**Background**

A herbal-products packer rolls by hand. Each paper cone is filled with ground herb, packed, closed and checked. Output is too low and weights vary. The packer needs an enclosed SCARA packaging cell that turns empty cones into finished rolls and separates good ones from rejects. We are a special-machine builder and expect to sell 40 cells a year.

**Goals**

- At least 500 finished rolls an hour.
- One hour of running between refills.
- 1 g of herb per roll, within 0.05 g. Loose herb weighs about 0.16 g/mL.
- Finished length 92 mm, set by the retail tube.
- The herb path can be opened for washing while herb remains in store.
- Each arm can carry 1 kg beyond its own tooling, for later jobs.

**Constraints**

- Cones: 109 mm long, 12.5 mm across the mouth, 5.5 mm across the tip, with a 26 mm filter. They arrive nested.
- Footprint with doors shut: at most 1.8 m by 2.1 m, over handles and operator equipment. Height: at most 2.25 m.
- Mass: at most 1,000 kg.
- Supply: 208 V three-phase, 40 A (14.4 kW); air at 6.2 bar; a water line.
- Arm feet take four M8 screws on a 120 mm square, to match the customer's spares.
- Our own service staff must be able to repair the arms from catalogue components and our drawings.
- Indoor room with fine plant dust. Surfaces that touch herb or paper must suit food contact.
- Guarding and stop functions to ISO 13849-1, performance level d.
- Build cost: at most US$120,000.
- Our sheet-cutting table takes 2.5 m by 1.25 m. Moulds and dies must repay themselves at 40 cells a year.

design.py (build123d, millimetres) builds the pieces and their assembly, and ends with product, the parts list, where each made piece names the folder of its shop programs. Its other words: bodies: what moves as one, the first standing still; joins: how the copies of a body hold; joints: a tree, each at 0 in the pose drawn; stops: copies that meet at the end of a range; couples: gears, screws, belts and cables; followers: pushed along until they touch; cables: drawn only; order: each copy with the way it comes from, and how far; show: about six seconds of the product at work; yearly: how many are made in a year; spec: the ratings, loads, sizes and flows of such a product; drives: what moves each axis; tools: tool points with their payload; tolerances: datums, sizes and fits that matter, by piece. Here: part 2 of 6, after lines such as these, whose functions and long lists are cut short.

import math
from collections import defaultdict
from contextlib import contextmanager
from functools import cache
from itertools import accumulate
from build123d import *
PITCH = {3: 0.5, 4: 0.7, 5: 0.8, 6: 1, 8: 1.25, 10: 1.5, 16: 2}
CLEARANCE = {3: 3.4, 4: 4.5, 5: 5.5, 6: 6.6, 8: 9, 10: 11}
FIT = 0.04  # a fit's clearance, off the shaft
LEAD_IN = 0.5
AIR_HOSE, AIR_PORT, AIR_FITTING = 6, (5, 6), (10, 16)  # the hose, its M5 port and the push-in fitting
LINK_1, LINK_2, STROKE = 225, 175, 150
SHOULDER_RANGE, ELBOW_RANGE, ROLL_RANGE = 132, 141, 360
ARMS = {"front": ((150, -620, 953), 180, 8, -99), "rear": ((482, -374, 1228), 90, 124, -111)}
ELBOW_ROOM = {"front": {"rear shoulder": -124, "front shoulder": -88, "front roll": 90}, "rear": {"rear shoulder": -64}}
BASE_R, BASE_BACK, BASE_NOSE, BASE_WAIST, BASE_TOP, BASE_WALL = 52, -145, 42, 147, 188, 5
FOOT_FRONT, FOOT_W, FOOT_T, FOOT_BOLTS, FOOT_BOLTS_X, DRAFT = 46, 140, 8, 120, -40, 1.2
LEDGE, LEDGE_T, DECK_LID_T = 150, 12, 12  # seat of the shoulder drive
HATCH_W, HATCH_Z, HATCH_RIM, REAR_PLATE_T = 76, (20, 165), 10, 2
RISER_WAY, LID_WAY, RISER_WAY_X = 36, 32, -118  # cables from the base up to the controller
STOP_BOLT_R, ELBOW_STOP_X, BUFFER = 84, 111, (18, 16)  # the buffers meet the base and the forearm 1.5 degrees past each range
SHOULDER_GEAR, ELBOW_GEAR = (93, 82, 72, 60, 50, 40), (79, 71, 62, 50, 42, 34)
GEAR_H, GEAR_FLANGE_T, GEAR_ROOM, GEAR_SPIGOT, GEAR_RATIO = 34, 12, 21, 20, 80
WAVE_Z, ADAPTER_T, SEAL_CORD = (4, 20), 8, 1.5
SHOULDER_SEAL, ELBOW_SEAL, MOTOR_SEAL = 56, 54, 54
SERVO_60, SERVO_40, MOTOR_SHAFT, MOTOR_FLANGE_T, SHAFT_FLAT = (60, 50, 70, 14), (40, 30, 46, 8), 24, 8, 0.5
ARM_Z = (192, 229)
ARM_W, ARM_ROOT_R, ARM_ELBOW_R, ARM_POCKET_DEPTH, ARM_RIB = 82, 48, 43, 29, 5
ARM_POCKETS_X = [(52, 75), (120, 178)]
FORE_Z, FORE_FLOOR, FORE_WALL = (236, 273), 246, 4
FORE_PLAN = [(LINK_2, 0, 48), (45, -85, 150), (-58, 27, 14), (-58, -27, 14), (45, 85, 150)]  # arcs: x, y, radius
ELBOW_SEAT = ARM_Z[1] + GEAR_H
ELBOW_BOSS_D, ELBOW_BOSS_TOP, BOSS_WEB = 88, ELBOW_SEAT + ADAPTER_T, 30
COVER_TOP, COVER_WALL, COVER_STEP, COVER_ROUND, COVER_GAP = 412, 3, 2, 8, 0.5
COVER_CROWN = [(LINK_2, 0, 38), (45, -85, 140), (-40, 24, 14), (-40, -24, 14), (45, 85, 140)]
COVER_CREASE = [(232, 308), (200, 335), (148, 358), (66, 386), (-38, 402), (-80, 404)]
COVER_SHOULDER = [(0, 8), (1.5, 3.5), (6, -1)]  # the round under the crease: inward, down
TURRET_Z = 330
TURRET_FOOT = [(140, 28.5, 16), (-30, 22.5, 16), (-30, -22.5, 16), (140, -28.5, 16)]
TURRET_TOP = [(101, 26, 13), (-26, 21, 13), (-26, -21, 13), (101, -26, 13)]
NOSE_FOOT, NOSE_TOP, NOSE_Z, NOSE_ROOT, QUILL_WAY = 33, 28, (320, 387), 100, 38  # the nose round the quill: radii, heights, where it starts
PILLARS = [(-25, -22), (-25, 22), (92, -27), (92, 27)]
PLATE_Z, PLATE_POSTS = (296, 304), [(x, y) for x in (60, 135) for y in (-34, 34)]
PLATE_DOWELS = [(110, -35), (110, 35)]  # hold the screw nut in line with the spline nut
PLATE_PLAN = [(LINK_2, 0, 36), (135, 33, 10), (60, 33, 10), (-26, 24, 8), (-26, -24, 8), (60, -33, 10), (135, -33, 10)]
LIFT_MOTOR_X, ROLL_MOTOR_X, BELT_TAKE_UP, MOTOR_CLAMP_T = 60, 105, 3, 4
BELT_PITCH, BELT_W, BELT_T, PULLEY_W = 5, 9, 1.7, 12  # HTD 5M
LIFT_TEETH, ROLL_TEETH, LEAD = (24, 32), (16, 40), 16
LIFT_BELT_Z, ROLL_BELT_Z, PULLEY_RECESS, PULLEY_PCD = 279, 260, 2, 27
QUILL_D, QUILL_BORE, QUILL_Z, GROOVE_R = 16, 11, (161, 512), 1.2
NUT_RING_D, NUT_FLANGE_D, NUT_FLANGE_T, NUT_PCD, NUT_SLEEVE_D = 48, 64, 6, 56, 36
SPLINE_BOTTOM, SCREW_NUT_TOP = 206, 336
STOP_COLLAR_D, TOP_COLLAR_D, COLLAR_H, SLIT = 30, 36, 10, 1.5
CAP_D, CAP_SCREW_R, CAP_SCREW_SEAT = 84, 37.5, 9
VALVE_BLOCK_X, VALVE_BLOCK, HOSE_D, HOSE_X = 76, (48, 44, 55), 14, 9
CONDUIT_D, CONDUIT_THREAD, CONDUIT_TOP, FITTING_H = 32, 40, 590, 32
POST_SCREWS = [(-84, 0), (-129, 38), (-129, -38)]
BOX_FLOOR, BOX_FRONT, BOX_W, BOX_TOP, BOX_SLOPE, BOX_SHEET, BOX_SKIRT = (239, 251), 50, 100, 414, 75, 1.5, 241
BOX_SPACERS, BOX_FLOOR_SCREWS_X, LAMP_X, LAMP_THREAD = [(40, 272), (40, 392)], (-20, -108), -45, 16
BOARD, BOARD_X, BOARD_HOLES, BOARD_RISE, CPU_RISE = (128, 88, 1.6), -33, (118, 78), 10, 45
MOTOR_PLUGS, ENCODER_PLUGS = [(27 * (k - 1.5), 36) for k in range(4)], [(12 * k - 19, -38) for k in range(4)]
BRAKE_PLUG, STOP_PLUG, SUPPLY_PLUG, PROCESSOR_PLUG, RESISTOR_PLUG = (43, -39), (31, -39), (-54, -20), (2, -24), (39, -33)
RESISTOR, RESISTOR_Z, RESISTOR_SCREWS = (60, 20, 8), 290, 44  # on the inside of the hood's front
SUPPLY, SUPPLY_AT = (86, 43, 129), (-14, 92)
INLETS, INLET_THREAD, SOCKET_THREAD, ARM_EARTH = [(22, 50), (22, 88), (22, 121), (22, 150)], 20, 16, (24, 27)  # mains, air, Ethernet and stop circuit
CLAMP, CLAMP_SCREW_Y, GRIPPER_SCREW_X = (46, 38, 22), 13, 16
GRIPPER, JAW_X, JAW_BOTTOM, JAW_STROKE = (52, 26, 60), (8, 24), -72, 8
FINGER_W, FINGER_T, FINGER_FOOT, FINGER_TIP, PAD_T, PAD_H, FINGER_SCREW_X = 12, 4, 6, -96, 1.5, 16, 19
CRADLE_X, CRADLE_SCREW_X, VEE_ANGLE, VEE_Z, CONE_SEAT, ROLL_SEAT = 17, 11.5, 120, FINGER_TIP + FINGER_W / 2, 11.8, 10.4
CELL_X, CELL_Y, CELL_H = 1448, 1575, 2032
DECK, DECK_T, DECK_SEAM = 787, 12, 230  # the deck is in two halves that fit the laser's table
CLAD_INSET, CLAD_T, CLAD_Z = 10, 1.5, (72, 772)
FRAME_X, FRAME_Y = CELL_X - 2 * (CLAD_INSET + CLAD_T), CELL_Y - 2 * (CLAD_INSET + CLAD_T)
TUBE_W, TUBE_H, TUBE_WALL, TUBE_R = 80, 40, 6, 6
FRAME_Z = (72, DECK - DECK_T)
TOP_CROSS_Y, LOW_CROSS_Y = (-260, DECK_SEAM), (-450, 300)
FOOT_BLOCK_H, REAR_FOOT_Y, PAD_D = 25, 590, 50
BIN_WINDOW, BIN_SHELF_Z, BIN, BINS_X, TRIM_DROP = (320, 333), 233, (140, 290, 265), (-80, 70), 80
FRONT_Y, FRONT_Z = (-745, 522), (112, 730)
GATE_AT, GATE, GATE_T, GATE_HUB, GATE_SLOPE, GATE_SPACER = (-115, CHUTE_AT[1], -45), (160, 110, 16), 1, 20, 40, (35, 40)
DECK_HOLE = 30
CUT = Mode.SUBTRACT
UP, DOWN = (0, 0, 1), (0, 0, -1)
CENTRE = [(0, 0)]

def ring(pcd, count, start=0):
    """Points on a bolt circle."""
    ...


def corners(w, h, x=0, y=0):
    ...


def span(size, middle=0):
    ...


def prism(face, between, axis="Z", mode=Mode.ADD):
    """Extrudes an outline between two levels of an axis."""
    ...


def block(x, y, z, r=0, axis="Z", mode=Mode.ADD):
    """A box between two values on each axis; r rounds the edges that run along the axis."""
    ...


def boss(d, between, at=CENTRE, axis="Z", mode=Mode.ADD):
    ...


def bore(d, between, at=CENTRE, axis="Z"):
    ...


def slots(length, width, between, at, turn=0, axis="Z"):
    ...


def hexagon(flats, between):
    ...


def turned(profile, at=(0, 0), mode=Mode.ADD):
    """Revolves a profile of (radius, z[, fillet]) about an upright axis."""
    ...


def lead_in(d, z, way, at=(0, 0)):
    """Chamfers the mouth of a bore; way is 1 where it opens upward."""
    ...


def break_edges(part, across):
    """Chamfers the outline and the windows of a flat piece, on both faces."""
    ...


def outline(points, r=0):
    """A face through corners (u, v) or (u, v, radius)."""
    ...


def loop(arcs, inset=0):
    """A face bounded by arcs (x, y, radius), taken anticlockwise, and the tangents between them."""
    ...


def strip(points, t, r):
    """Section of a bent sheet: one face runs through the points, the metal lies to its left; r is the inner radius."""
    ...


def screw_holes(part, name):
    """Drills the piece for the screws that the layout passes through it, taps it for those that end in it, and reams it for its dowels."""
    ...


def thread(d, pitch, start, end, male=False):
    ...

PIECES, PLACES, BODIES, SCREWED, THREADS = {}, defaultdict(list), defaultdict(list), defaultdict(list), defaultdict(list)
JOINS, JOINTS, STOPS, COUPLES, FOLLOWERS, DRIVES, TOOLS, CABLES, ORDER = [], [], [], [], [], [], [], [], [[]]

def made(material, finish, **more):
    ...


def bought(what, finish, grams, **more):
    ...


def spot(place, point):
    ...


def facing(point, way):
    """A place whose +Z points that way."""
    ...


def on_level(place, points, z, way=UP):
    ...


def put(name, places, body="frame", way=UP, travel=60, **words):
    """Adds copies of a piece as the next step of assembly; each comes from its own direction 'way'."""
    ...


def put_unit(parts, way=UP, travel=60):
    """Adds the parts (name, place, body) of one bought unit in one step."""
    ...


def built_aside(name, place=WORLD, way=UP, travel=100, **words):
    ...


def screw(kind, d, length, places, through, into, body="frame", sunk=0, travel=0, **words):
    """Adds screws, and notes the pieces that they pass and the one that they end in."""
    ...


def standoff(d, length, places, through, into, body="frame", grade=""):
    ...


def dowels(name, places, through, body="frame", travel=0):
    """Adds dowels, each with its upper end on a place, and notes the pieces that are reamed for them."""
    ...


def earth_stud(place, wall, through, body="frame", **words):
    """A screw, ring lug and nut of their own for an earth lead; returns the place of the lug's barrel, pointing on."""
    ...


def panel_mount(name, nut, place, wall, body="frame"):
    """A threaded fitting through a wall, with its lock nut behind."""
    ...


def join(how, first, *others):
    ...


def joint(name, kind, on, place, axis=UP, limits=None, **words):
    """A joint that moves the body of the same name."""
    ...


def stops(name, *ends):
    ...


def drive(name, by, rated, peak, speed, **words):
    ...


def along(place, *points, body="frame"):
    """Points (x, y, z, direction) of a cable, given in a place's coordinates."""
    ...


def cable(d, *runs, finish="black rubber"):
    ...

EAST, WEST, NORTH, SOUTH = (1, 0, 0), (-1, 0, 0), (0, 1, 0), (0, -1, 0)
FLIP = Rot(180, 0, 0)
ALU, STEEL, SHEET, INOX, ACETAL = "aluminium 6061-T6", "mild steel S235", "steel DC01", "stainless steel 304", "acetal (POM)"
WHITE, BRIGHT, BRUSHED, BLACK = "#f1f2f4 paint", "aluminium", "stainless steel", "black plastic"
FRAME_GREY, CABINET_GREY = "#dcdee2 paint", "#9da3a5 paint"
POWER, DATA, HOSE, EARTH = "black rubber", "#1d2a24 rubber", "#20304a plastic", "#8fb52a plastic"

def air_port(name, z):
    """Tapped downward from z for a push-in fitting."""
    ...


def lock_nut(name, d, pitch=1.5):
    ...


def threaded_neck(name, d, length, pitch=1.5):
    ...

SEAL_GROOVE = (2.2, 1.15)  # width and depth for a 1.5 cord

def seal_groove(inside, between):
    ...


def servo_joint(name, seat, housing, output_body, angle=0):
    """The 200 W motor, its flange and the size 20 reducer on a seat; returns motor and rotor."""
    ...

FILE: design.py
# ---------------------------------------------------------------- arm: links
@made(ALU, WHITE)
def make_first_arm():
    low, high = ARM_Z
    with BuildPart() as p:
        with BuildSketch(Plane.XY.offset(low)) as plan:
            Circle(ARM_ROOT_R)
            with Locations((LINK_1, 0)):
                Circle(ARM_ELBOW_R)
            Rectangle(LINK_1, ARM_W, align=(Align.MIN, Align.CENTER))
            fillet([v for v in plan.vertices() if abs(abs(v.Y) - ARM_W / 2) < 0.01], 25)
        extrude(amount=high - low)
        for x in ARM_POCKETS_X:
            for side in (-1, 1):
                block(x, (side * ARM_RIB / 2, side * (ARM_W / 2 - ARM_RIB)), (low, low + ARM_POCKET_DEPTH), 6.5, mode=CUT)
        bore(GEAR_SPIGOT, (low, low + 6))
        lead_in(GEAR_SPIGOT, low, -1)
        bore(GEAR_SPIGOT, (high - 6, high), [(LINK_1, 0)])
        lead_in(GEAR_SPIGOT, high, 1, (LINK_1, 0))
        screw_holes(p, "First arm")
    return p.part


@bought("stop buffer 18 x 16, polyurethane on a steel sleeve, for an M8 screw", "#26282b plastic", 9, material="TPU")
def make_stop_buffer():
    with BuildPart() as p:
        boss(BUFFER[0], (0, BUFFER[1]))
        bore(8.2, (0, BUFFER[1]))
    return p.part


@made(ALU, WHITE)
def make_forearm():
    low, high = FORE_Z
    with BuildPart() as p:
        prism(loop(FORE_PLAN), FORE_Z)
        with BuildSketch() as tray:
            add(loop(FORE_PLAN, FORE_WALL))
            Rectangle(2 * BOSS_WEB, 2 * LINK_2, mode=CUT)
            Circle(ELBOW_BOSS_D / 2, mode=CUT)
            fillet([v for v in tray.vertices() if abs(abs(v.X) - BOSS_WEB) < 0.01], 5.5)
        prism(tray.sketch, (FORE_FLOOR, high), mode=CUT)
        prism(loop(FORE_PLAN, FORE_WALL), (ELBOW_BOSS_TOP, high), mode=CUT)
        bore(ELBOW_GEAR[0], (low, ELBOW_SEAT))
        lead_in(ELBOW_GEAR[0], low, -1)
        seal_groove(ELBOW_SEAL, (ELBOW_SEAT, ELBOW_SEAT + SEAL_GROOVE[1]))
        bore(SERVO_40[1], (ELBOW_SEAT, ELBOW_BOSS_TOP))
        lead_in(SERVO_40[1], ELBOW_BOSS_TOP, 1)
        bore(NUT_RING_D, (low, FORE_FLOOR), [(LINK_2, 0)])
        lead_in(NUT_RING_D, low, -1, (LINK_2, 0))
        screw_holes(p, "Forearm")
    return p.part


def cover_skin(wall):
    """The cover's shell, turret and nose as one body, smaller by the wall; the inner one runs on under the rim."""
    low = FORE_Z[1] + COVER_GAP - 2 * wall
    outer = Edge.make_spline([Vector(x, 0, z) for x, z in COVER_CREASE])
    crease = Edge.make_spline([outer @ (k / 8) + (outer % (k / 8)).cross(Vector(SOUTH)) * -wall for k in range(9)])
    marks = [crease @ (k / 200) for k in range(201)]
    foot, crown = (loop(plan, inset).outer_wire().edges() for plan, inset in ((FORE_PLAN, COVER_STEP + wall), (COVER_CROWN, wall)))
    lengths = [edge.length for edge in loop(FORE_PLAN).outer_wire().edges()]
    shares = [[k / n for k in range(n)] for n in (max(round(length / 12), 3) for length in lengths)]
    steps = [0, *accumulate(length / len(ts) for length, ts in zip(lengths, shares) for _ in ts)]
    ribs = [(a @ t, b @ t) for a, b, ts in zip(foot, crown, shares) for t in ts]

    def under_crease(x):
        a, b = next(pair for pair in zip(marks, marks[1:]) if pair[1].X <= x)
        return a.Z + (b.Z - a.Z) * (x - a.X) / (b.X - a.X)

    def band(inward, drop=None, z=None):
        """A line round the shell: level, or so far under the crease."""
        points = []
        for k, (a, b) in enumerate(ribs):
            inside = Vector(UP).cross(ribs[(k + 1) % len(ribs)][0] - ribs[k - 1][0]).normalized()
            share = ((low if z == low else under_crease((a + (b - a) * 0.5).X)) - FORE_Z[1]) / (COVER_TOP - FORE_Z[1])
            edge = a + (b - a) * share
            shrink = 1 - wall / COVER_ROUND * (1 - 0.15 * inside.X ** 2) * (1 + under_crease(edge.X) - under_crease(edge.X + inside.X * 0.7))  # keeps the wall even in the round
            point = edge + inside * inward * shrink
            points.append(Vector(point.X, point.Y, z or under_crease(point.X) - drop * shrink))
        return Wire([Edge.make_spline(points, periodic=True, parameters=steps)])

    with BuildPart() as p:
        add(Solid.make_loft([band(0, z=low), *(band(inward, drop) for inward, drop in COVER_SHOULDER), band(COVER_SHOULDER[-1][0], z=COVER_TOP + 10)], ruled=True))
        ends = crease @ 0, crease @ 1
        under = Wire([crease, *Wire.make_polygon([ends[1], (ends[1].X, 0, low - 5), (ends[0].X, 0, low - 5), ends[0]], close=False).edges()])
        extrude(Face(under), amount=LINK_2, both=True, mode=Mode.INTERSECT)
        nose = [[(LINK_2, 0, r), (NOSE_ROOT, 0, r)] for r in (NOSE_FOOT, NOSE_TOP)]
        for (under, over), (z0, z1) in (((TURRET_FOOT, TURRET_TOP), (TURRET_Z, COVER_TOP)), (nose, NOSE_Z)):
            with BuildPart() as rise:
                loft([Pos(0, 0, z0 - wall / 2) * loop(under, wall), Pos(0, 0, z1 - wall / 2) * loop(over, wall)], ruled=True)
                split(bisect_by=Plane.XY.offset(z1 - wall), keep=Keep.BOTTOM)
                fillet(rise.edges().group_by(Axis.Z)[-1], COVER_ROUND - 1 - wall)
    return p.part


@made("ABS", "#f1f2f4 plastic")
def make_forearm_cover():
    roof = COVER_TOP - COVER_WALL, COVER_TOP
    with BuildPart() as p:
        add(cover_skin(0))
        add(cover_skin(COVER_WALL), mode=CUT)
        bore(CONDUIT_THREAD + 0.8, roof)
        bore(HOSE_D + 2, roof, [(VALVE_BLOCK_X + HOSE_X, 0)])
        bore(QUILL_WAY, (NOSE_Z[1] - COVER_WALL, NOSE_Z[1]), [(LINK_2, 0)])
        screw_holes(p, "Forearm cover")
    return p.part


@bought("valve block, pressure regulator and two 3/2 solenoid valves 24 V 1 W, with hose outlet", "#1b1d22 plastic", 160)
def make_valve_block():
    w, d, h = VALVE_BLOCK
    with BuildPart() as p:
        block(span(w), span(d), (0, h), 5)
        chamfer(p.edges().group_by(Axis.Z)[-1], 2)
        boss(HOSE_D + 6, (h, h + 8), [(HOSE_X, 0)])
        bore(HOSE_D + 1, (0, h + 8), [(HOSE_X, 0)])
        screw_holes(p, "Valve block")
    return p.part


# ---------------------------------------------------------------- arm: quill and its drives
@made(ALU, BRIGHT)
def make_drive_plate():
    """Carries the screw nut and both belt motors, which slide in slots to tension their belts."""
    with BuildPart() as p:
        prism(loop(PLATE_PLAN), PLATE_Z)
        block(span(SERVO_40[0] + 4), span(SERVO_40[0] + 4), PLATE_Z, 6.5, mode=CUT)
        bore(NUT_RING_D, PLATE_Z, [(LINK_2, 0)])
        lead_in(NUT_RING_D, PLATE_Z[1], 1, (LINK_2, 0))
        for x in (LIFT_MOTOR_X, ROLL_MOTOR_X):
            slots(SERVO_40[1] + 0.4 + BELT_TAKE_UP, SERVO_40[1] + 0.4, PLATE_Z, [(x, 0)])
            slots(CLEARANCE[4] + BELT_TAKE_UP, CLEARANCE[4], PLATE_Z, [(x + u, v) for u, v in ring(SERVO_40[2], 2, 45)])
        screw_holes(p, "Drive plate")
    return p.part


@made(STEEL, "zinc steel")
def make_motor_clamp():
    """The nut of a belt motor's two screws, so that its belt is tensioned from above."""
    ear, hub = SERVO_40[2] / 2, SERVO_40[0] / 2
    with BuildPart() as p:
        prism(loop([(0, 0, hub), (ear, 0, 5.5), (0, 0, hub), (-ear, 0, 5.5)]), (-MOTOR_CLAMP_T, 0))
        bore(SERVO_40[1] + 2, (-MOTOR_CLAMP_T, 0))
        screw_holes(p, "Motor clamp")
    return p.part


def pulley_d(teeth):
    """Outside diameter of an HTD 5M pulley."""
    return teeth * BELT_PITCH / math.pi - 1.14


TOOTH_GAP, TOOTH_DEPTH = 3.2, 2.1


def toothed_rim(teeth, between):
    with BuildSketch() as rim:
        Circle(pulley_d(teeth) / 2)
        with PolarLocations(pulley_d(teeth) / 2, teeth):
            SlotOverall(2 * TOOTH_DEPTH, TOOTH_GAP, mode=CUT)
    prism(rim.sketch, between)


def nut_pulley(name, teeth):
    """Sits with its recess on the end of a nut's sleeve."""
    with BuildPart() as p:
        toothed_rim(teeth, (-PULLEY_RECESS, PULLEY_W - PULLEY_RECESS))
        bore(NUT_SLEEVE_D, (-PULLEY_RECESS, 0))
        bore(QUILL_D + 2, (0, PULLEY_W))
        screw_holes(p, name)
    return p.part


@made(ALU, BRIGHT)
def make_lift_pulley():
    return nut_pulley("Lift pulley", LIFT_TEETH[1])


@made(ALU, BRIGHT)
def make_roll_pulley():
    return nut_pulley("Roll pulley", ROLL_TEETH[1])


def motor_pulley(name, teeth):
    with BuildPart() as p:
        toothed_rim(teeth, (1, PULLEY_W - 1))
        for between in ((0, 1), (PULLEY_W - 1, PULLEY_W)):
            boss(pulley_d(teeth) + 4, between)
        bore(SERVO_40[3] + FIT / 2, (0, PULLEY_W))
        screw_holes(p, name)
    return p.part


@bought("timing pulley HTD 5M, 24 teeth, flanged, bore 8", BRIGHT, 30)
def make_lift_pinion():
    return motor_pulley("Lift pinion", LIFT_TEETH[0])


@bought("timing pulley HTD 5M, 16 teeth, flanged, bore 8", BRIGHT, 13)
def make_roll_pinion():
    return motor_pulley("Roll pinion", ROLL_TEETH[0])


def belt(teeth, motor_x):
    wheels = [(LINK_2, 0, pulley_d(teeth[1]) / 2), (motor_x, 0, pulley_d(teeth[0]) / 2)]
    with BuildPart() as p:
        prism(loop(wheels, -BELT_T), span(BELT_W))
        prism(loop(wheels), span(BELT_W), mode=CUT)
    return p.part


@bought("timing belt HTD 370-5M-9", "black rubber", 13, material="rubber")
def make_lift_belt():
    return belt(LIFT_TEETH, LIFT_MOTOR_X)


@bought("timing belt HTD 285-5M-9", "black rubber", 10, material="rubber")
def make_roll_belt():
    return belt(ROLL_TEETH, ROLL_MOTOR_X)


BALL_SCREW = "ball screw and spline shaft 16 x 16, hollow, with rotating nut in its support bearing"
BALL_SPLINE = "rotary ball spline nut 16 in its support bearing"
SPLINE_TRACKS = ring(QUILL_D, 3, 60)


@bought(BALL_SCREW, "steel", 280)
def make_quill():
    length = QUILL_Z[1] - QUILL_Z[0]
    with BuildPart() as p:
        r, inside = QUILL_D / 2, QUILL_BORE / 2
        turned([(inside, 0), (r - LEAD_IN, 0), (r, LEAD_IN), (r, length - LEAD_IN), (r - LEAD_IN, length), (inside, length)])
        bore(2 * GROOVE_R, (0, length), SPLINE_TRACKS)
        with Locations([Pos(0, 0, z) * Rot(math.degrees(math.atan(LEAD / (math.pi * QUILL_D))), 0, 0) for z in range(3 * LEAD + 4, length - 2 * LEAD, LEAD)]):
            Torus(r + 0.6, GROOVE_R, mode=CUT)  # the ball track, as slanted rings
    return p.part


def nut_ring(name):
    """Outer ring: the flange stands on z = 0, the pilot reaches down."""
    inside, pilot = NUT_SLEEVE_D / 2 + FIT / 2, (NUT_RING_D - FIT) / 2
    with BuildPart() as p:
        turned([(inside, -10), (pilot - LEAD_IN, -10), (pilot, LEAD_IN - 10), (pilot, 0), (NUT_FLANGE_D / 2, 0), (NUT_FLANGE_D / 2, NUT_FLANGE_T),
                (inside, NUT_FLANGE_T), (inside, 2.05), (inside + 2.1, 2.05), (inside + 2.1, -6.05), (inside, -6.05)])
        screw_holes(p, name)
    return p.part


def nut_sleeve(name, low, high, tracks=()):
    r = (NUT_SLEEVE_D - FIT) / 2
    with BuildPart() as p:
        turned([(0, low), (r - LEAD_IN, low), (r, low + LEAD_IN), (r, -6), (r + 2, -6), (r + 2, 2), (r, 2), (r, high), (0, high)])
        bore(QUILL_D + FIT, (low, high))
        if tracks:
            boss(2 * GROOVE_R - FIT, (low, high), tracks)  # the rows of balls
        screw_holes(p, name)
    return p.part


@bought(BALL_SCREW, "steel", 190)
def make_screw_nut_ring():
    return nut_ring("Screw nut ring")


@bought(BALL_SCREW, "steel", 190)
def make_screw_nut():
    return nut_sleeve("Screw nut", LIFT_BELT_Z + PULLEY_W - PULLEY_RECESS - PLATE_Z[1], SCREW_NUT_TOP - PLATE_Z[1])


@bought(BALL_SPLINE, "steel", 150)
def make_spline_nut_ring():
    return nut_ring("Spline nut ring")


@bought(BALL_SPLINE, "steel", 180)
def make_spline_nut():
    return nut_sleeve("Spline nut", FORE_Z[0] - ROLL_BELT_Z - PULLEY_RECESS, FORE_Z[0] - SPLINE_BOTTOM, SPLINE_TRACKS)


@made(ACETAL, "#1f3f94 plastic")
def make_nut_cap():
    """Hides the spline nut under the forearm; z runs down from the forearm's floor."""
    r, room, neck, height = CAP_D / 2, NUT_FLANGE_D / 2 + 1, NUT_SLEEVE_D / 2 + 1, FORE_Z[0] - SPLINE_BOTTOM - 1
    with BuildPart() as p:
        turned([(room, 0), (r, 0), (r, CAP_SCREW_SEAT), (room + 1.5, CAP_SCREW_SEAT), (room + 1.5, 14), (neck + 3.5, 21), (neck + 3.5, height), (neck, height), (neck, 11), (room, 11)])
        screw_holes(p, "Nut cap")
    return p.part


def clamp_collar(name, d, height):
    with BuildPart() as p:
        boss(d, (0, height))
        bore(QUILL_D, (0, height))
        block((0, d), span(SLIT), (0, height), mode=CUT)
        screw_holes(p, name)
    return p.part


@bought("clamping collar 16 x 30 x 10", "steel", 38)
def make_stop_collar():
    return clamp_collar("Stop collar", STOP_COLLAR_D, COLLAR_H)


@bought("clamping collar 16 x 36 with swivel hose outlet", BRIGHT, 65)
def make_top_collar():
    height = QUILL_Z[1] - SCREW_NUT_TOP - STROKE
    with BuildPart() as p:
        add(clamp_collar("Top collar", TOP_COLLAR_D, height))
        turned([(7.5, height), (TOP_COLLAR_D / 2, height), (TOP_COLLAR_D / 2, height + 3), (11, height + 3), (11, height + 24), (7.5, height + 24)])
    return p.part


def clamp_screw(name, d, length, place, to_slit, body):
    """Runs clear on the near side of a slit and in a thread on the far side."""
    screw("Cap", d, length, [place], "", "", body, 15, 58)
    SCREWED[name] += [(place, d, to_slit, 15, False), (place * Pos(0, 0, -to_slit), d, length - to_slit, 0, True)]


def clamp_on(name, place, shaft, body, way=UP):
    """A slit collar, and the screw across its slit."""
    collar = put(name, place, body, way)
    clamp_screw(name, 3, 10, place * facing((11.5, 3.5, COLLAR_H / 2), NORTH), 3.5, body)
    join("clamp", collar, shaft)
    return collar


# ---------------------------------------------------------------- hand
@made(ALU, BRIGHT)
def make_hand_clamp():
    """Slit block that is drawn shut on a 16 mm shaft."""
    w, d, h = CLAMP
    with BuildPart() as p:
        block(span(w), span(d), (0, h), 4)
        bore(QUILL_D, (0, h))
        lead_in(QUILL_D, h, 1)
        block(span(SLIT), (0, d), (0, h), mode=CUT)
        screw_holes(p, "Hand clamp")
    return p.part


GRIPPER_UNIT = "air gripper cylinder, bore 16, parallel jaws, stroke 8 each, closed by air and opened by its spring, one axial port"


@bought(GRIPPER_UNIT, BRIGHT, 170)
def make_gripper():
    w, d, h = GRIPPER
    with BuildPart() as p:
        block(span(w), span(d), (-h, 0), 2)
        block(span(2 * JAW_X[1]), span(FINGER_W + 0.1), (-h, 4 - h), mode=CUT)
        block(span(2 * JAW_X[1]), span(FINGER_W + 6.1), (3.95 - h, 10.05 - h), mode=CUT)
        for x in (-9, 9):
            block(span(4, x), (-d / 2, 3 - d / 2), (14 - h, 0), mode=CUT)  # switch grooves
        air_port("Gripper", 0)  # its fitting and hose lie inside the shaft that carries it
        screw_holes(p, "Gripper")
    return p.part


@bought(GRIPPER_UNIT, "steel", 25)
def make_gripper_jaw():
    with BuildPart() as p:
        block(JAW_X, span(FINGER_W), (JAW_BOTTOM, 4 - GRIPPER[2]))
        block(JAW_X, span(FINGER_W + 6), (4 - GRIPPER[2], 10 - GRIPPER[2]))
        screw_holes(p, "Gripper jaw")
    return p.part


@made(ALU, "black anodised")
def make_finger():
    """Pinches the paper flat for the twist."""
    inner, under = JAW_X[0] + PAD_T, JAW_BOTTOM - FINGER_FOOT
    with BuildPart() as p:
        prism(outline([(inner, JAW_BOTTOM), (inner, FINGER_TIP), (inner + FINGER_T, FINGER_TIP, 2), (inner + FINGER_T, under, 2.6), (JAW_X[1], under), (JAW_X[1], JAW_BOTTOM)]), span(FINGER_W), "Y")
        screw_holes(p, "Finger")
    return p.part


@bought("self-adhesive grip pad 12 x 16 x 1.5, food grade", "#2f6fd0 rubber", 0.4, material="rubber NBR")
def make_finger_pad():
    with BuildPart() as p:
        block((JAW_X[0], JAW_X[0] + PAD_T), span(FINGER_W), (FINGER_TIP, FINGER_TIP + PAD_H))
    return p.part


@made(ALU, "black anodised")
def make_cradle_finger():
    """Stands back from the jaw's face to carry a vee pad."""
    outer, under = CRADLE_X + FINGER_T, JAW_BOTTOM - FINGER_FOOT
    with BuildPart() as p:
        prism(outline([(JAW_X[0], JAW_BOTTOM), (JAW_X[0], under), (CRADLE_X, under, 1.6), (CRADLE_X, FINGER_TIP), (outer, FINGER_TIP, 2), (outer, JAW_BOTTOM)]), span(FINGER_W), "Y")
        screw_holes(p, "Cradle finger")
    return p.part


def vee_pad(seat):
    """With the jaws shut, two of them touch a circle of this diameter about the z axis."""
    half, angle = FINGER_W / 2, math.radians(VEE_ANGLE / 2)
    root = JAW_STROKE + seat / 2 / math.sin(angle)
    lip = root - half / math.tan(angle)
    with BuildPart() as p:
        prism(outline([(CRADLE_X, -half), (CRADLE_X, half), (lip, half), (root, 0), (lip, -half)]), span(FINGER_W))
    return p.part


@made("silicone", "#2f6fd0 rubber")
def make_cone_pad():
    """Takes an empty cone by its top 12 mm, which are 11.7 to 12.5 across."""
    return vee_pad(CONE_SEAT)


@made("silicone", "#2f6fd0 rubber")
def make_roll_pad():
    """Takes a filled cone where it is 10.4 to 11.4 across."""
    return vee_pad(ROLL_SEAT)


GRIPPER_SCREWS = [(-GRIPPER_SCREW_X, 0), (GRIPPER_SCREW_X, 0)]
# Each gripper's finger, the place of its screw, its pad and how that lies; the holding gripper reaches in from the side
FINGERS = {"twist": ("Finger", FINGER_SCREW_X, "Finger pad", Location()), "rear": ("Cradle finger", CRADLE_SCREW_X, "Cone pad", Pos(0, 0, VEE_Z)),
           "front": ("Cradle finger", CRADLE_SCREW_X, "Roll pad", Pos(0, 0, VEE_Z)), "hold": ("Cradle finger", CRADLE_SCREW_X, "Roll pad", Pos(0, 0, VEE_Z) * Rot(90, 0, 0))}


def fingered_gripper(name, place, body):
    """One piston moves both jaws; each is listed with a drive of its own."""
    sides = {f"{name} jaw": place, f"{name} second jaw": place * Rot(0, 0, 180)}
    kind, screw_x, pad, pad_at = FINGERS[name]
    gripper, *jaws = put_unit([("Gripper", place, body), *[("Gripper jaw", at, side) for side, at in sides.items()]], DOWN)
    put("Air fitting", place, body, travel=CLAMP[2] + 6)
    for (side, at), jaw in zip(sides.items(), jaws):
        finger = put(kind, at, side, DOWN)
        screw("Cap", 4, 12, on_level(at, [(screw_x, 0)], JAW_BOTTOM - FINGER_FOOT, DOWN), kind, "Gripper jaw", side)
        join("glue", put(pad, at * pad_at, side, DOWN), finger)
        joint(side, "slide", body, at * Pos(0, 0, -GRIPPER[2]), WEST, [0, JAW_STROKE])
        drive(side, [gripper, jaw], 30, 40, 50)
    return gripper


def hand(name, place, shaft, body):
    """Clamp, gripper and fingers on the end of a hollow shaft; returns the gripper."""
    with built_aside(f"{name} hand", way=DOWN, travel=CLAMP[2] + 3):
        clamp = put("Hand clamp", place, body)
        gripper = fingered_gripper(name, place, body)
        screw("Cap", 4, 16, on_level(place, GRIPPER_SCREWS, 9), "Hand clamp", "Gripper", body, CLAMP[2] - 9)
    clamp_screw("Hand clamp", 4, 20, place * facing((9, CLAMP_SCREW_Y, CLAMP[2] - 7), EAST), 9, body)
    join("clamp", clamp, shaft)
    return gripper


# ---------------------------------------------------------------- arm: layout, from the base out
def arm_base_place(side):
    return Location(ARMS[side][0], (0, 0, ARMS[side][1]))

def arm(side):
    *_, shoulder_angle, elbow_angle = ARMS[side]
    base = arm_base_place(side)
    upper = base * Rot(0, 0, shoulder_angle)
    fore = upper * Pos(LINK_1, 0, 0) * Rot(0, 0, elbow_angle)
    axis = fore * Pos(LINK_2, 0, 0)
    shoulder, elbow, roll, lift = (f"{side} {name}" for name in ("shoulder", "elbow", "roll", "lift"))

    # Base, shoulder drive and supply
    put("Arm base", base)
    screw("Cap", 8, 20, on_level(base, corners(FOOT_BOLTS, FOOT_BOLTS, FOOT_BOLTS_X), FOOT_T), "Arm base", "Riser top")
    shoulder_motor = servo_joint(shoulder, base * Pos(0, 0, LEDGE), "Arm base", shoulder, shoulder_angle)
    back = base * Pos(BASE_BACK, 0, 0)
    with built_aside(f"{side} rear plate", base, WEST):
        put("Rear plate", back, way=WEST)
        for inlet, nut, (y, z) in zip(("Inlet", "Air inlet", "Data inlet", "Stop inlet"), ("Inlet nut", "Inlet nut", "Socket nut", "Socket nut"), INLETS):
            panel_mount(inlet, nut, back * facing((-REAR_PLATE_T, y, z), WEST), REAR_PLATE_T)
        earth = earth_stud(back * Location(Plane((-REAR_PLATE_T, *ARM_EARTH), SOUTH, WEST)), REAR_PLATE_T, "Rear plate")
        cable(3, along(back, (12, *INLETS[0], EAST), (26, INLETS[0][0], 38, DOWN)), along(earth, (0, 0, 0, DOWN)), finish=EARTH)
        put("Arm supply", back * Pos(0, *SUPPLY_AT), way=EAST)
        screw("Button", 4, 8, [back * facing((-REAR_PLATE_T, SUPPLY_AT[0], SUPPLY_AT[1] + z), WEST) for z in (-45, 45)], "Rear plate", "Arm supply")
    screw("Button", 4, 10, [back * facing((-REAR_PLATE_T, y, z), WEST) for y, z in corners(86, 150, 0, 97)], "Rear plate", "Arm base")

    # First arm, with the forearm already on its elbow
    gear = fore * Pos(0, 0, ELBOW_SEAT) * FLIP
    motor_seat = gear * Pos(0, 0, -ADAPTER_T)
    spline = axis * Pos(0, 0, FORE_Z[0]) * FLIP
    with built_aside(f"{side} links"):
        forearm = put("Forearm", fore, elbow)
        elbow_motor = put_unit([("Elbow motor", motor_seat, elbow), ("Elbow rotor", motor_seat, f"{elbow} rotor")], DOWN)
        screw("Cap", 4, 14, on_level(motor_seat, ring(SERVO_40[2], 4, 45), -MOTOR_FLANGE_T, DOWN), "Elbow motor", "Forearm", elbow)
        wave = put("Elbow wave generator", gear, f"{elbow} rotor")
        screw("Cap", 3, 10, on_level(gear, CENTRE, WAVE_Z[1]), "Elbow wave generator", "Elbow rotor", f"{elbow} rotor")
        put("Elbow seal", gear * Pos(0, 0, -SEAL_GROOVE[1] / 2), elbow)
        _, output = put_unit([("Elbow reducer", gear, elbow), ("Elbow flexspline", gear * Rot(0, 0, elbow_angle), shoulder)])
        screw("Cap", 4, 20, on_level(gear, ring(ELBOW_GEAR[1], 6), GEAR_FLANGE_T), "Elbow reducer", "Forearm", elbow)
        _, spline_nut = put_unit([("Spline nut ring", spline, elbow), ("Spline nut", spline, roll)])
        screw("Cap", 4, 16, on_level(spline, ring(NUT_PCD, 4, 45), NUT_FLANGE_T), "Spline nut ring", "Forearm", elbow)
        put("Nut cap", spline, elbow)
        screw("Cap", 3, 16, on_level(spline, ring(2 * CAP_SCREW_R + 1, 2, 90), CAP_SCREW_SEAT), "Nut cap", "Forearm", elbow)
        put("First arm", upper, shoulder, DOWN)
        screw("Cap", 5, 35, on_level(upper * Pos(LINK_1, 0, 0), ring(ELBOW_GEAR[5], 6), ARM_Z[0] + 11, DOWN), "First arm", "Elbow flexspline", shoulder, 11)
        for seat in (upper * facing((STOP_BOLT_R, 0, ARM_Z[0]), DOWN), upper * facing((ELBOW_STOP_X, 0, ARM_Z[1]), UP)):
            put("Stop buffer", seat, shoulder)
            screw("Cap", 8, 30, [seat * Pos(0, 0, BUFFER[1])], "", "First arm", shoulder)
    screw("Cap", 6, 35, on_level(upper, ring(SHOULDER_GEAR[5], 6), ARM_Z[1] - 12), "First arm", "Shoulder flexspline", shoulder, 12)

    # Belt drives and quill
    roll_seat = axis * Pos(0, 0, ROLL_BELT_Z + PULLEY_RECESS)
    lift_seat = axis * Pos(0, 0, LIFT_BELT_Z + PULLEY_W - PULLEY_RECESS) * FLIP
    roll_pulley = put("Roll pulley", roll_seat, roll)
    screw("Cap", 3, 12, on_level(roll_seat, ring(PULLEY_PCD, 4, 15), 6), "Roll pulley", "Spline nut", roll, 4)
    standoff(5, PLATE_Z[0] - FORE_FLOOR, on_level(fore, PLATE_POSTS, FORE_FLOOR), "", "Forearm", elbow, ", length ground to 0.02")
    join("press", forearm, *dowels("Long dowel", on_level(fore, PLATE_DOWELS, PLATE_Z[1]), "Forearm, Drive plate", elbow))
    motors, pinions = {}, {}
    nut = axis * Pos(0, 0, PLATE_Z[1])
    with built_aside(f"{side} quill drive", travel=160):
        put("Drive plate", fore, elbow)
        _, screw_nut, quill = put_unit([("Screw nut ring", nut, elbow), ("Screw nut", nut, f"{lift} nut"), ("Quill", axis * Pos(0, 0, QUILL_Z[0]), lift)], travel=160)
        screw("Cap", 4, 14, on_level(nut, ring(NUT_PCD, 4, 45), NUT_FLANGE_T), "Screw nut ring", "Drive plate", elbow)
        lift_pulley = put("Lift pulley", lift_seat, f"{lift} nut", travel=140)
        screw("Cap", 3, 12, on_level(lift_seat, ring(PULLEY_PCD, 4, 15), 6), "Lift pulley", "Screw nut", f"{lift} nut", 4)
        for name, x, belt_z, set_screw, turn in (("Lift", LIFT_MOTOR_X, LIFT_BELT_Z, 10, 0), ("Roll", ROLL_MOTOR_X, ROLL_BELT_Z, 5, 180)):  # their sockets face away from each other
            rotor, seat = f"{side} {name.lower()} rotor", fore * Pos(x, 0, PLATE_Z[1]) * FLIP
            motors[name] = put_unit([(f"{name} motor", seat * Rot(0, 0, turn), elbow), (f"{name} rotor", seat, rotor)], DOWN)
            clamp = fore * Pos(x, 0, PLATE_Z[0]) * Rot(0, 0, 45)
            put("Motor clamp", clamp, elbow, DOWN)
            screw("Cap", 4, 20, on_level(clamp, ring(SERVO_40[2], 2), PLATE_Z[1] - PLATE_Z[0] + MOTOR_FLANGE_T), f"{name} motor", "Motor clamp", elbow)
            pinions[name] = put(f"{name} pinion", fore * Pos(x, 0, belt_z), rotor, DOWN)
            tip = SERVO_40[3] / 2 - SHAFT_FLAT
            screw("Set", 4, set_screw, [fore * facing((x + tip + set_screw, 0, belt_z + PULLEY_W / 2), EAST)], "", f"{name} pinion", rotor, 6)
            joint(rotor, "hinge", elbow, seat, DOWN)
    screw("Cap", 5, 16, on_level(fore, PLATE_POSTS, PLATE_Z[1]), "Drive plate", "", elbow)
    # The endless belts are slipped over the quill's end as its drive goes in
    lift_belt = put("Lift belt", fore * Pos(0, 0, LIFT_BELT_Z + PULLEY_W / 2), elbow, in_place="threaded")
    roll_belt = put("Roll belt", fore * Pos(0, 0, ROLL_BELT_Z + PULLEY_W / 2), elbow, in_place="threaded")
    low_collar = clamp_on("Stop collar", axis * Pos(0, 0, SPLINE_BOTTOM - COLLAR_H), quill, lift, DOWN)
    top_collar = clamp_on("Top collar", axis * Pos(0, 0, SCREW_NUT_TOP + STROKE), quill, lift)

    # Cover
    roof = fore * Pos(0, 0, COVER_TOP)
    standoff(4, round(COVER_TOP - COVER_WALL - PLATE_Z[1]), on_level(fore, PILLARS, PLATE_Z[1]), "", "Drive plate", elbow)
    with built_aside(f"{side} cover", travel=280):
        put("Forearm cover", fore, elbow)
        panel_mount("Conduit fitting", "Conduit nut", roof, COVER_WALL, elbow)
        put("Valve block", roof * Pos(VALVE_BLOCK_X, 0, 0), elbow)
        screw("Button", 4, 10, on_level(roof, [(VALVE_BLOCK_X - 10, -14), (VALVE_BLOCK_X - 10, 14)], -COVER_WALL, DOWN), "Forearm cover", "Valve block", elbow)
    screw("Button", 4, 10, on_level(roof, PILLARS, 0), "Forearm cover", "", elbow)

    # Controller
    put("Controller post", base)
    put("Controller floor", base)
    screw("Cap", 5, 70, on_level(base, POST_SCREWS, BOX_FLOOR[1] - 3), "Controller floor, Controller post", "Arm base", sunk=3)
    board_z = BOX_FLOOR[1] + BOARD_RISE
    board_holes = corners(*BOARD_HOLES, BOARD_X)
    standoff(3, BOARD_RISE, on_level(base, board_holes, BOX_FLOOR[1]), "", "Controller floor")
    put("Drive board", base * Pos(BOARD_X, 0, board_z))
    standoff(3, CPU_RISE, on_level(base, board_holes, board_z + BOARD[2]), "", "")
    put("Processor module", base * Pos(BOARD_X, 0, board_z + BOARD[2] + CPU_RISE))
    screw("Button", 3, 8, on_level(base, board_holes, board_z + 2 * BOARD[2] + CPU_RISE), "", "")
    with built_aside(f"{side} hood", travel=180):
        put("Controller hood", base)
        put("Braking resistor", base * Pos(BOX_FRONT - BOX_SHEET, 0, RESISTOR_Z), way=WEST, travel=20)
        screw("Button", 4, 8, [base * facing((BOX_FRONT, y, RESISTOR_Z), EAST) for y in span(RESISTOR_SCREWS)], "Controller hood", "Braking resistor")
        panel_mount("Conduit fitting", "Conduit nut", base * Pos(0, 0, BOX_TOP), BOX_SHEET)
        panel_mount("Arm lamp", "Lamp nut", base * Pos(LAMP_X, 0, BOX_TOP), BOX_SHEET)
    floor_z = sum(BOX_FLOOR) / 2 + 1
    screw("Button", 4, 10, [base * facing((x, y, floor_z), way) for x, way in ((BOX_FRONT, EAST), (BASE_BACK, WEST)) for y in (-25, 25)], "Controller hood", "Controller floor")
    for hand_of_box, way in ((1, NORTH), (-1, SOUTH)):
        put("Controller side", base * Pos(0, hand_of_box * (BOX_W - BOX_SHEET) / 2, 0), way=way, travel=20)
        screw("Button", 4, 10, [base * facing((x, hand_of_box * BOX_W / 2, floor_z), way) for x in BOX_FLOOR_SCREWS_X], "Controller side", "Controller floor")
        if hand_of_box > 0:
            put("Side spacer", [base * facing((x, 0, z), SOUTH) for x, z in BOX_SPACERS], travel=100)
        screw("Button", 4, 10, [base * facing((x, hand_of_box * BOX_W / 2, z), way) for x, z in BOX_SPACERS], "Controller side", "Side spacer")

    gripper = hand(side, axis * Pos(0, 0, QUILL_Z[0]), quill, lift)

    # Axes. Ranges are the arm's own, counted from the pose as it stands. The guard and the other arm cut into each shoulder's swing,
    # and an elbow has all of its range only with the shoulders turned inward; the controller's work zone keeps the arm inside that room.
    joint(shoulder, "hinge", "frame", base * Pos(0, 0, ARM_Z[0]), UP, [-SHOULDER_RANGE - shoulder_angle, SHOULDER_RANGE - shoulder_angle])
    joint(elbow, "hinge", shoulder, fore * Pos(0, 0, ARM_Z[1]), UP, [-ELBOW_RANGE - elbow_angle, ELBOW_RANGE - elbow_angle], after=ELBOW_ROOM[side])
    joint(f"{elbow} rotor", "hinge", elbow, motor_seat, DOWN)
    joint(roll, "hinge", elbow, spline, DOWN, [-ROLL_RANGE, ROLL_RANGE])
    joint(lift, "slide", roll, spline, DOWN, [-STROKE, 0])
    joint(f"{lift} nut", "hinge", elbow, nut)
    stops(lift, (0, low_collar, spline_nut), (-STROKE, top_collar, screw_nut))
    COUPLES.extend([
        {"follows": f"{elbow} rotor", "drive": elbow, "ratio": GEAR_RATIO, "between": [wave, output], "unit": True},
        {"follows": f"{lift} nut", "drive": lift, "ratio": -360 / LEAD, "between": [screw_nut, quill], "unit": True},
        {"follows": f"{lift} rotor", "drive": f"{lift} nut", "between": [pinions["Lift"], lift_pulley], "belt": lift_belt},
        {"follows": f"{roll} rotor", "drive": roll, "between": [pinions["Roll"], roll_pulley], "belt": roll_belt}])
    drive(shoulder, shoulder_motor, 34, 74, 375)  # 0.64 N m x 80 x 0.7, capped by the reducer
    drive(elbow, elbow_motor, 18, 43, 360)  # 0.32 N m x 80 x 0.7
    drive(lift, motors["Lift"], 83, 250, 1000, brake=True, **{"with": roll})  # 0.32 N m x 32/24 on a lead of 16 gives 150 N; the controller allows 83
    drive(roll, motors["Roll"], 3.2, 9, 2400)  # 0.32 N m x 5 x 40/16 x 0.8
    TOOLS.append({"on": gripper, "at": spot(axis, (0, 0, QUILL_Z[0] + FINGER_TIP)), "payload_kg": 1})
    wire_arm(base, upper, fore, shoulder, elbow, lift, board_z + BOARD[2])


def wire_arm(base, upper, fore, shoulder, elbow, lift, board_top):
    """Supply, stop circuit and shoulder motor up to the board; the other motors and the air through the conduit; the hand's hose through the quill."""
    def plug(point, rise, way):
        return BOARD_X + point[0], point[1], board_top + rise, way

    def riser(u, v, top=262):
        return (RISER_WAY_X + u, v, 195, UP), (RISER_WAY_X + u, v, top, UP)

    def conduit(u, v, start=12):
        return (along(base, (u, v, BOX_TOP + start, UP), (u, v, BOX_TOP + 48, UP)) + along(upper, (LINK_1 / 2, v, CONDUIT_TOP - CONDUIT_D / 2 - u, EAST), body=shoulder)
                + along(fore, (-u, v, COVER_TOP + 48, DOWN), (-u, v, COVER_TOP + start, DOWN), body=elbow))

    mains, air, data, stop = ((-133, y, z, EAST) for y, z in INLETS)
    cable(7, along(base, mains, (-70, 22, 110, UP), (-66, 8, 156, SOUTH), (-66, -2, 150, (0, -1, -1))))
    cable(7, along(base, (-68, -14, 143, UP), (-92, -10, 166, WEST), *riser(3, -8), (-100, -16, 292, EAST), plug(SUPPLY_PLUG, 12, DOWN)))
    cable(7, along(base, (-30, 3, 68, WEST), (-46, 18, 100, UP), (-90, 18, 160, (-1, 0, 1)), *riser(4, 5), (-96, 22, 295, EAST), plug(MOTOR_PLUGS[0], 12, DOWN)))
    cable(4, along(base, (-30, -4, 68, WEST), (-42, 12, 100, UP), (-88, 10, 158, (-1, 0, 1)), *riser(10, -2), (-80, -30, 296, EAST), plug(ENCODER_PLUGS[0], 6, DOWN)), finish=DATA)
    cable(4, along(base, (-72, -24, 143, UP), (-96, -20, 166, WEST), *riser(-5, -11, 290), (-104, 0, 318, NORTH), (-90, 14, 319, EAST)))  # the processor's 24 V
    cable(6, along(base, data, (-114, 12, 150, UP), *riser(-9, 1, 295), (-95, -20, 316, EAST)), finish=DATA)
    cable(4, along(base, stop, (-122, 14, 166, UP), *riser(-10, 8, 275), (-95, -26, 299, EAST), (-16, -36, 292, EAST), plug(STOP_PLUG, 6, DOWN)))
    cable(2, along(base, plug(PROCESSOR_PLUG, 9, UP), plug(PROCESSOR_PLUG, CPU_RISE, UP)), finish=DATA)  # ribbon
    cable(4, along(base, plug(RESISTOR_PLUG, 11, UP), (24, -36, RESISTOR_Z, EAST), (BOX_FRONT - BOX_SHEET - RESISTOR[2], -27, RESISTOR_Z, EAST)))
    cable(4, along(base, (-90, 8, 319, UP), (-66, 4, 360, (1, 0, 1)), (LAMP_X, 0, BOX_TOP - 13, UP)))

    cable(CONDUIT_D, conduit(0, 0))
    ends = ([(-32, 0, 356, DOWN), (-19, 0, 338, EAST)], [(24, -4, 380, EAST), (41, 0, 386, EAST)], [(34, 26, 364, EAST), (72, 37, 356, EAST), (116, 36, 350, EAST), (148, 14, 356, SOUTH), (124, -2, 364, WEST)])  # the motors' sockets
    to_valves = [(24, 20, 386, EAST), (68, 22, 390, EAST), (VALVE_BLOCK_X + HOSE_X, 3, COVER_TOP - 4, UP), (VALVE_BLOCK_X + HOSE_X, 5, COVER_TOP + 20, UP)]
    leads = [(5, MOTOR_PLUGS[1], 12, ends[0], 0, POWER), (5, MOTOR_PLUGS[2], 12, ends[1], 0, POWER), (5, MOTOR_PLUGS[3], 12, ends[2], 0, POWER),
             (3, ENCODER_PLUGS[1], 6, ends[0], -4, DATA), (3, ENCODER_PLUGS[2], 6, ends[1], -4, DATA), (3, ENCODER_PLUGS[3], 6, ends[2], 4, DATA), (3, BRAKE_PLUG, 6, ends[1], 4, POWER)]
    for k, ((d, socket, rise, end, beside, finish), (u, v)) in enumerate(zip(leads, ring(18, len(leads) + 1))):
        x, y, z, _ = plug(socket, rise, UP)
        way_up = 24 - 8 * k
        cable(d, along(base, (x, y, z, UP), (x + 16, 0.8 * y, 292, EAST), (35, way_up, 312, UP)), conduit(u, v, -25)[:-1],
              along(fore, (-u, v, COVER_TOP - 10, DOWN), *[(a, b + beside, c, way) for a, b, c, way in end], body=elbow), finish=finish)
    cable(3, along(base, (-90, 20, 319, UP)), conduit(*ring(18, 8)[-1], -12), along(fore, *[(a, b - 6, c, way) for a, b, c, way in to_valves[:-1]], (VALVE_BLOCK_X + HOSE_X, -9, COVER_TOP + 20, UP), body=elbow))
    cable(6, along(base, air, (-104, 26, 130, UP), *riser(-4, 11, 320), (-50, 8, 362, EAST)), conduit(0, 0, -10), along(fore, *to_valves, body=elbow), finish=HOSE)

    axis, outlet, swivel = fore * Pos(LINK_2, 0, 0), COVER_TOP + VALVE_BLOCK[2], QUILL_Z[1] + 24
    cable(HOSE_D, along(fore, (VALVE_BLOCK_X + HOSE_X, 0, outlet - 20, UP), (VALVE_BLOCK_X + HOSE_X, 0, outlet + 70, UP), (128, 0, 650, EAST), body=elbow),
          along(axis, (0, 0, swivel + 30, DOWN), (0, 0, swivel - 15, DOWN), body=lift))
    cable(AIR_HOSE, along(axis, (0, 0, swivel - 15, DOWN), (0, 0, QUILL_Z[0] + AIR_FITTING[1] - 4, DOWN), body=lift), finish=HOSE)


# ---------------------------------------------------------------- base frame, deck and cladding
def member(name, w, h, wall, r, length):
    """A length of hollow section, centred on its origin, with its screw holes."""
    with BuildPart() as p:
        block(span(w), span(h), span(length), r)
        block(span(w - 2 * wall), span(h - 2 * wall), span(length), max(r - wall, 0), mode=CUT)
        screw_holes(p, name)
    return p.part


def frame_tube(name, length):
    return member(name, TUBE_W, TUBE_H, TUBE_WALL, TUBE_R, length)


END_RAIL, SIDE_RAIL = FRAME_X - 2 * TUBE_W, FRAME_Y - 2 * TUBE_H


@made(STEEL, FRAME_GREY)
def make_frame_upright():
    return frame_tube("Frame upright", FRAME_Z[1] - FRAME_Z[0])


@made(STEEL, FRAME_GREY)
def make_frame_end_rail():
    return frame_tube("Frame end rail", END_RAIL)


@made(STEEL, FRAME_GREY)
def make_frame_side_rail():
    return frame_tube("Frame side rail", SIDE_RAIL)


@made(STEEL, FRAME_GREY)
def make_frame_cross_rail():
    return frame_tube("Frame cross rail", END_RAIL)


@made(STEEL, FRAME_GREY)
def make_foot_block():
    with BuildPart() as p:
        block(span(TUBE_W), span(TUBE_H), (0, FOOT_BLOCK_H))
        bore(16, (0, FOOT_BLOCK_H))
    THREADS["Foot block"].append(thread(16, PITCH[16], (0, 0, 0), (0, 0, FOOT_BLOCK_H)))
    return p.part


@bought("levelling foot M16, 50 mm pad, 10 kN", "chrome", 190, material="steel")
def make_levelling_foot():
    top = FRAME_Z[0] - 1
    with BuildPart() as p:
        turned([(0, 0), (PAD_D / 2, 0), (PAD_D / 2, 6), (PAD_D / 2 - 4, 10), (11, 17), (11, 22), (0, 22)])
        hexagon(22, (22, 30))
        boss(16, (30, top))
    THREADS["Levelling foot"].append(thread(16, PITCH[16], (0, 0, 30), (0, 0, top), True))
    return p.part


DECK_HOLES, DECK_WINDOWS = [], []  # diameter and place of each round opening in the deck; the extent of each square one


def deck_half(name, y):
    with BuildPart() as p:
        block(span(CELL_X), y, (-DECK_T, 0), 2)
        for u, v in DECK_WINDOWS:
            if y[0] < v[0] < y[1]:
                block(u, v, (-DECK_T, 0), 5, mode=CUT)
        break_edges(p, Axis.Z)
        for d, (u, v) in DECK_HOLES:
            if y[0] < v < y[1]:
                bore(d, (-DECK_T, 0), [(u, v)])
        screw_holes(p, name)
    return p.part


@made(STEEL, "#eceef0 paint")
def make_front_deck():
    return deck_half("Front deck", (-CELL_Y / 2, DECK_SEAM - 0.25))


@made(STEEL, "#eceef0 paint")
def make_rear_deck():
    return deck_half("Rear deck", (DECK_SEAM + 0.25, CELL_Y / 2))


def grommet(hole, wall):
    r = hole / 2
    with BuildPart() as p:
        turned([(r - 3, -wall - 2), (r + 0.7, -wall - 2), (r + 0.7, -wall), (r, -wall), (r, 0), (r + 3, 0), (r + 3, 2), (r - 3, 2)])
    return p.part


@bought("cable grommet for a 30 mm hole in 12 mm plate", "black rubber", 5, material="rubber EPDM")
def make_deck_grommet():
    return grommet(DECK_HOLE, DECK_T)


@bought("cable grommet for a 30 mm hole in 1.5 mm sheet", "black rubber", 3, material="rubber EPDM")
def make_sheet_grommet():
    return grommet(DECK_HOLE, CLAD_T)


def cladding(name, x, z=CLAD_Z, window=None):
    """A sheet on a wall of the frame: x along the wall, -y outward."""
    with BuildPart() as p:
        block(x, (-CLAD_T, 0), z, 3, "Y")
        if window:
            prism(window, (-CLAD_T, 0), "Y", CUT)
        break_edges(p, Axis.Y)
        screw_holes(p, name)
    return p.part


@made(INOX, BRUSHED)
def make_front_cladding():
    half, low, high = BIN_WINDOW[0] / 2, BIN_SHELF_Z - 2, BIN_SHELF_Z + BIN_WINDOW[1]
    return cladding("Front cladding", span(FRAME_X - 4), window=outline([(-half, low, 3), (half, low, 3), (half, high, 14), (-half, high, 14)]))


@made(INOX, BRUSHED)
def make_rear_cladding():
    half, (low, high) = SERVICE_HATCH[0] / 2 - SERVICE_LAP, span(SERVICE_HATCH[1] - 2 * SERVICE_LAP, SERVICE_HATCH_Z)
    with BuildPart() as p:
        add(cladding("Rear cladding", span(FRAME_X - 4), window=outline([(-half, low), (half, low), (half, high), (-half, high)], 10)))
        bore(GLAND_THREAD + 0.5, (-CLAD_T, 0), SERVICE_HOLES[:2], "Y")
        bore(DECK_HOLE, (-CLAD_T, 0), SERVICE_HOLES[2:], "Y")
        bore(CLINCH_HOLE, (-CLAD_T, 0), SERVICE_SCREWS, "Y")
    return p.part


SERVICE_HOLES, GLAND_THREAD, MAINS_D = [(x, 270) for x in (-400, -300, 300)], 32, 20  # mains, air and water
SERVICE_HATCH, SERVICE_HATCH_Z, SERVICE_LAP, CLINCH_HOLE = (340, 290), 315, 24, 6.4  # over the air set
SERVICE_SCREWS = corners(SERVICE_HATCH[0] - SERVICE_LAP, SERVICE_HATCH[1] - SERVICE_LAP, 0, SERVICE_HATCH_Z)


@made(INOX, BRUSHED)
def make_service_hatch():
    return cladding("Service hatch", span(SERVICE_HATCH[0]), span(SERVICE_HATCH[1], SERVICE_HATCH_Z))


@bought("self-clinching nut M5 with a knurled collar, for 1.5 mm stainless sheet", BRUSHED, 1, material="stainless steel")
def make_clinch_nut():
    with BuildPart() as p:
        turned([(2.5, 0.1 - CLAD_T), (CLINCH_HOLE / 2, 0.1 - CLAD_T), (CLINCH_HOLE / 2, 0), (4.4, 0), (4.4, 2), (2.5, 2)])
    THREADS["Clinch nut"].append(thread(5, PITCH[5], (0, 0, 0.1 - CLAD_T), (0, 0, 2)))
    return p.part


@bought("lockable shut-off and vent valve with hose coupling 1/2 NPT, bulkhead M32", "#d8281e paint", 260, material="aluminium")
def make_air_cock():
    with BuildPart() as p:
        hexagon(GLAND_THREAD + 8, (0, 8))
        turned([(0, 8), (18, 8), (18, 30), (10, 30), (10, 36), (0, 36)])
        block(span(10), (0, 48), (14, 24), 3)  # handle
        threaded_neck("Air cock", GLAND_THREAD, 12)
        bore(12.5, (-12, 36))
    return p.part


@bought("cable gland M32 x 1.5 with cord grip, 15 to 21 mm", BLACK, 35)
def make_mains_gland():
    with BuildPart() as p:
        hexagon(GLAND_THREAD + 8, (0, 8))
        turned([(0, 8), (16, 8), (16, 12), (20, 12), (20, 32, 8), (0, 32)])
        threaded_neck("Mains gland", GLAND_THREAD, 12)
        bore(MAINS_D + 0.5, (-12, 32))
    return p.part


@bought("lock nut M32 x 1.5", BLACK, 5)
def make_gland_nut():
    return lock_nut("Gland nut", GLAND_THREAD)


@made(INOX, BRUSHED)
def make_side_cladding():
    return cladding("Side cladding", span(FRAME_Y - 4))


@made(INOX, BRUSHED)
def make_wide_strip():
    return cladding("Wide strip", (2 - FRAME_Y / 2, -FRONT_Y[1] - 1))


@made(INOX, BRUSHED)
def make_narrow_strip():
    return cladding("Narrow strip", (1 - FRONT_Y[0], FRAME_Y / 2 - 2))


@made(INOX, BRUSHED)
def make_long_strip():
    return cladding("Long strip", (-FRONT_Y[1], -FRONT_Y[0]), span(TUBE_H - 4))


@bought("edge trim for 1.5 mm sheet, with an adhesive lining", "black rubber", 40, material="rubber EPDM")
def make_window_trim():
    half, top = BIN_WINDOW[0] / 2, BIN_SHELF_Z + BIN_WINDOW[1]
    path = [(-half, top - TRIM_DROP), (-half, top), (half, top), (half, top - TRIM_DROP)]
    inner = [(-half + 2, top - TRIM_DROP), (-half + 2, top - 2), (half - 2, top - 2), (half - 2, top - TRIM_DROP)]
    with BuildPart() as p:
        prism(strip(inner, 12, 12), (-CLAD_T - 2, 2), "Y")
        prism(strip(path, 11, 14), (-CLAD_T, 0), "Y", CUT)
    return p.part


SHELF_T = 2
SHELF_Y = (-FRAME_Y / 2 + TUBE_H, LOW_CROSS_Y[0] - 10)
# The bay is a tunnel from the window up to the deck, shut in front by the bins and the baffle over them
BIN_Y, BAY_GAP, BIN_GUIDE, BIN_SENSOR = span(BIN[1], 8 - FRAME_Y / 2 + BIN[1] / 2), 3, (6, 40), (18, 100)
BAY_INSIDE, BAY_TOP, OVER_BINS, BAFFLE_T = BIN_WINDOW[0] - 2 * SHELF_T, FRAME_Z[1] - BAY_GAP, BIN_SHELF_Z + BIN[2] + 5, 2
BAY_BACK = [(BIN_Y[1] + BIN_GUIDE[0] + CLAD_T, BIN_SHELF_Z), (BIN_Y[1] + BIN_GUIDE[0] + CLAD_T, 540), (-425, 600), (-425, BAY_TOP)]
BAY_HOLE = (GATE_AT[0], DECK + GATE_AT[2])


@made(INOX, BRUSHED)
def make_bin_shelf():
    """Bridges the front rail and a cross rail."""
    front, back = SHELF_Y
    on_rail, on_cross = FRAME_Z[0] + TUBE_W, FRAME_Z[0] + TUBE_H
    under = BIN_SHELF_Z - SHELF_T
    with BuildPart() as p:
        prism(strip([(front - 36, on_rail), (front - 6, on_rail), (front - 6, under), (back, under), (back, on_cross), (back + 36, on_cross)], SHELF_T, SHELF_T), span(BIN_WINDOW[0]), "X")
        screw_holes(p, "Bin shelf")
    return p.part


@made(INOX, BRUSHED)
def make_bin_cheek():
    """Shuts the base off on each side of the bins; it is cut round the frame's front rails."""
    front, rail = BAY_GAP - FRAME_Y / 2, SHELF_Y[0] + BAY_GAP
    under_rail, on_rail, riser = FRAME_Z[1] - TUBE_W - BAY_GAP, FRAME_Z[0] + TUBE_W + 2 * BAY_GAP, SHELF_Y[0] - 10
    back = [(y + 4, z) for y, z in BAY_BACK]
    with BuildPart() as p:
        prism(outline([(riser, BIN_SHELF_Z), *back, (rail, BAY_TOP), (rail, under_rail, 3), (front, under_rail), (front, on_rail, 3), (riser, on_rail, 3)]), span(SHELF_T), "X")
        break_edges(p, Axis.X)
    return p.part


@made(INOX, BRUSHED)
def make_bay_back():
    """Leans back over the bins to clear the gate's actuator."""
    with BuildPart() as p:
        prism(strip(BAY_BACK, CLAD_T, CLAD_T), span(BAY_INSIDE), "X")
        bore(BIN_SENSOR[0] + 0.5, (BIN_Y[1], 0), [(x, BIN_SHELF_Z + BIN_SENSOR[1]) for x in BINS_X], "Y")
        bore(DECK_HOLE, (BIN_Y[1], 0), [BAY_HOLE], "Y")
    return p.part


@made(INOX, BRUSHED)
def make_bin_guide():
    """Three guide the bins; a fourth, laid across, stops them at home."""
    with BuildPart() as p:
        block(span(BIN_GUIDE[0]), span(BIN_Y[1] - SHELF_Y[0]), (0, BIN_GUIDE[1]))
    return p.part


@made(INOX, BRUSHED)
def make_bin_deflector():
    """Reaches from the cheek over bin 1's rim, for the pieces that the gate throws far."""
    cheek, lip = BAY_INSIDE / 2, BINS_X[1] + BIN[0] / 2 - 8
    with BuildPart() as p:
        prism(strip([(lip, OVER_BINS), (cheek, OVER_BINS + 57), (cheek, OVER_BINS + 97)], SHELF_T, SHELF_T), (SHELF_Y[0] + BAFFLE_T + 1, BAY_BACK[0][0] - CLAD_T - 1), "Y")
    return p.part


@made(SHEET, "black paint")
def make_bin_baffle():
    """The black face in the top of the window."""
    with BuildPart() as p:
        block(span(BAY_INSIDE - 2), (SHELF_Y[0], SHELF_Y[0] + BAFFLE_T), (OVER_BINS, BAY_TOP), 3, "Y")
        screw_holes(p, "Bin baffle")
    return p.part


@bought("inductive safety sensor M18, range 5 mm, two safety outputs, 24 V 1 W", "#e8c412 plastic", 60)
def make_bin_sensor():
    """With a bin drawn, the cell stops as with a door open."""
    with BuildPart() as p:
        boss(BIN_SENSOR[0] + 6, (0, BIN_GUIDE[0] - 2))
        threaded_neck("Bin sensor", BIN_SENSOR[0], 30, 1)
    return p.part


@bought("lock nut M18 x 1", "zinc steel", 6)
def make_sensor_nut():
    return lock_nut("Sensor nut", BIN_SENSOR[0], 1)


BIN_T, BIN_R = 1.2, 12
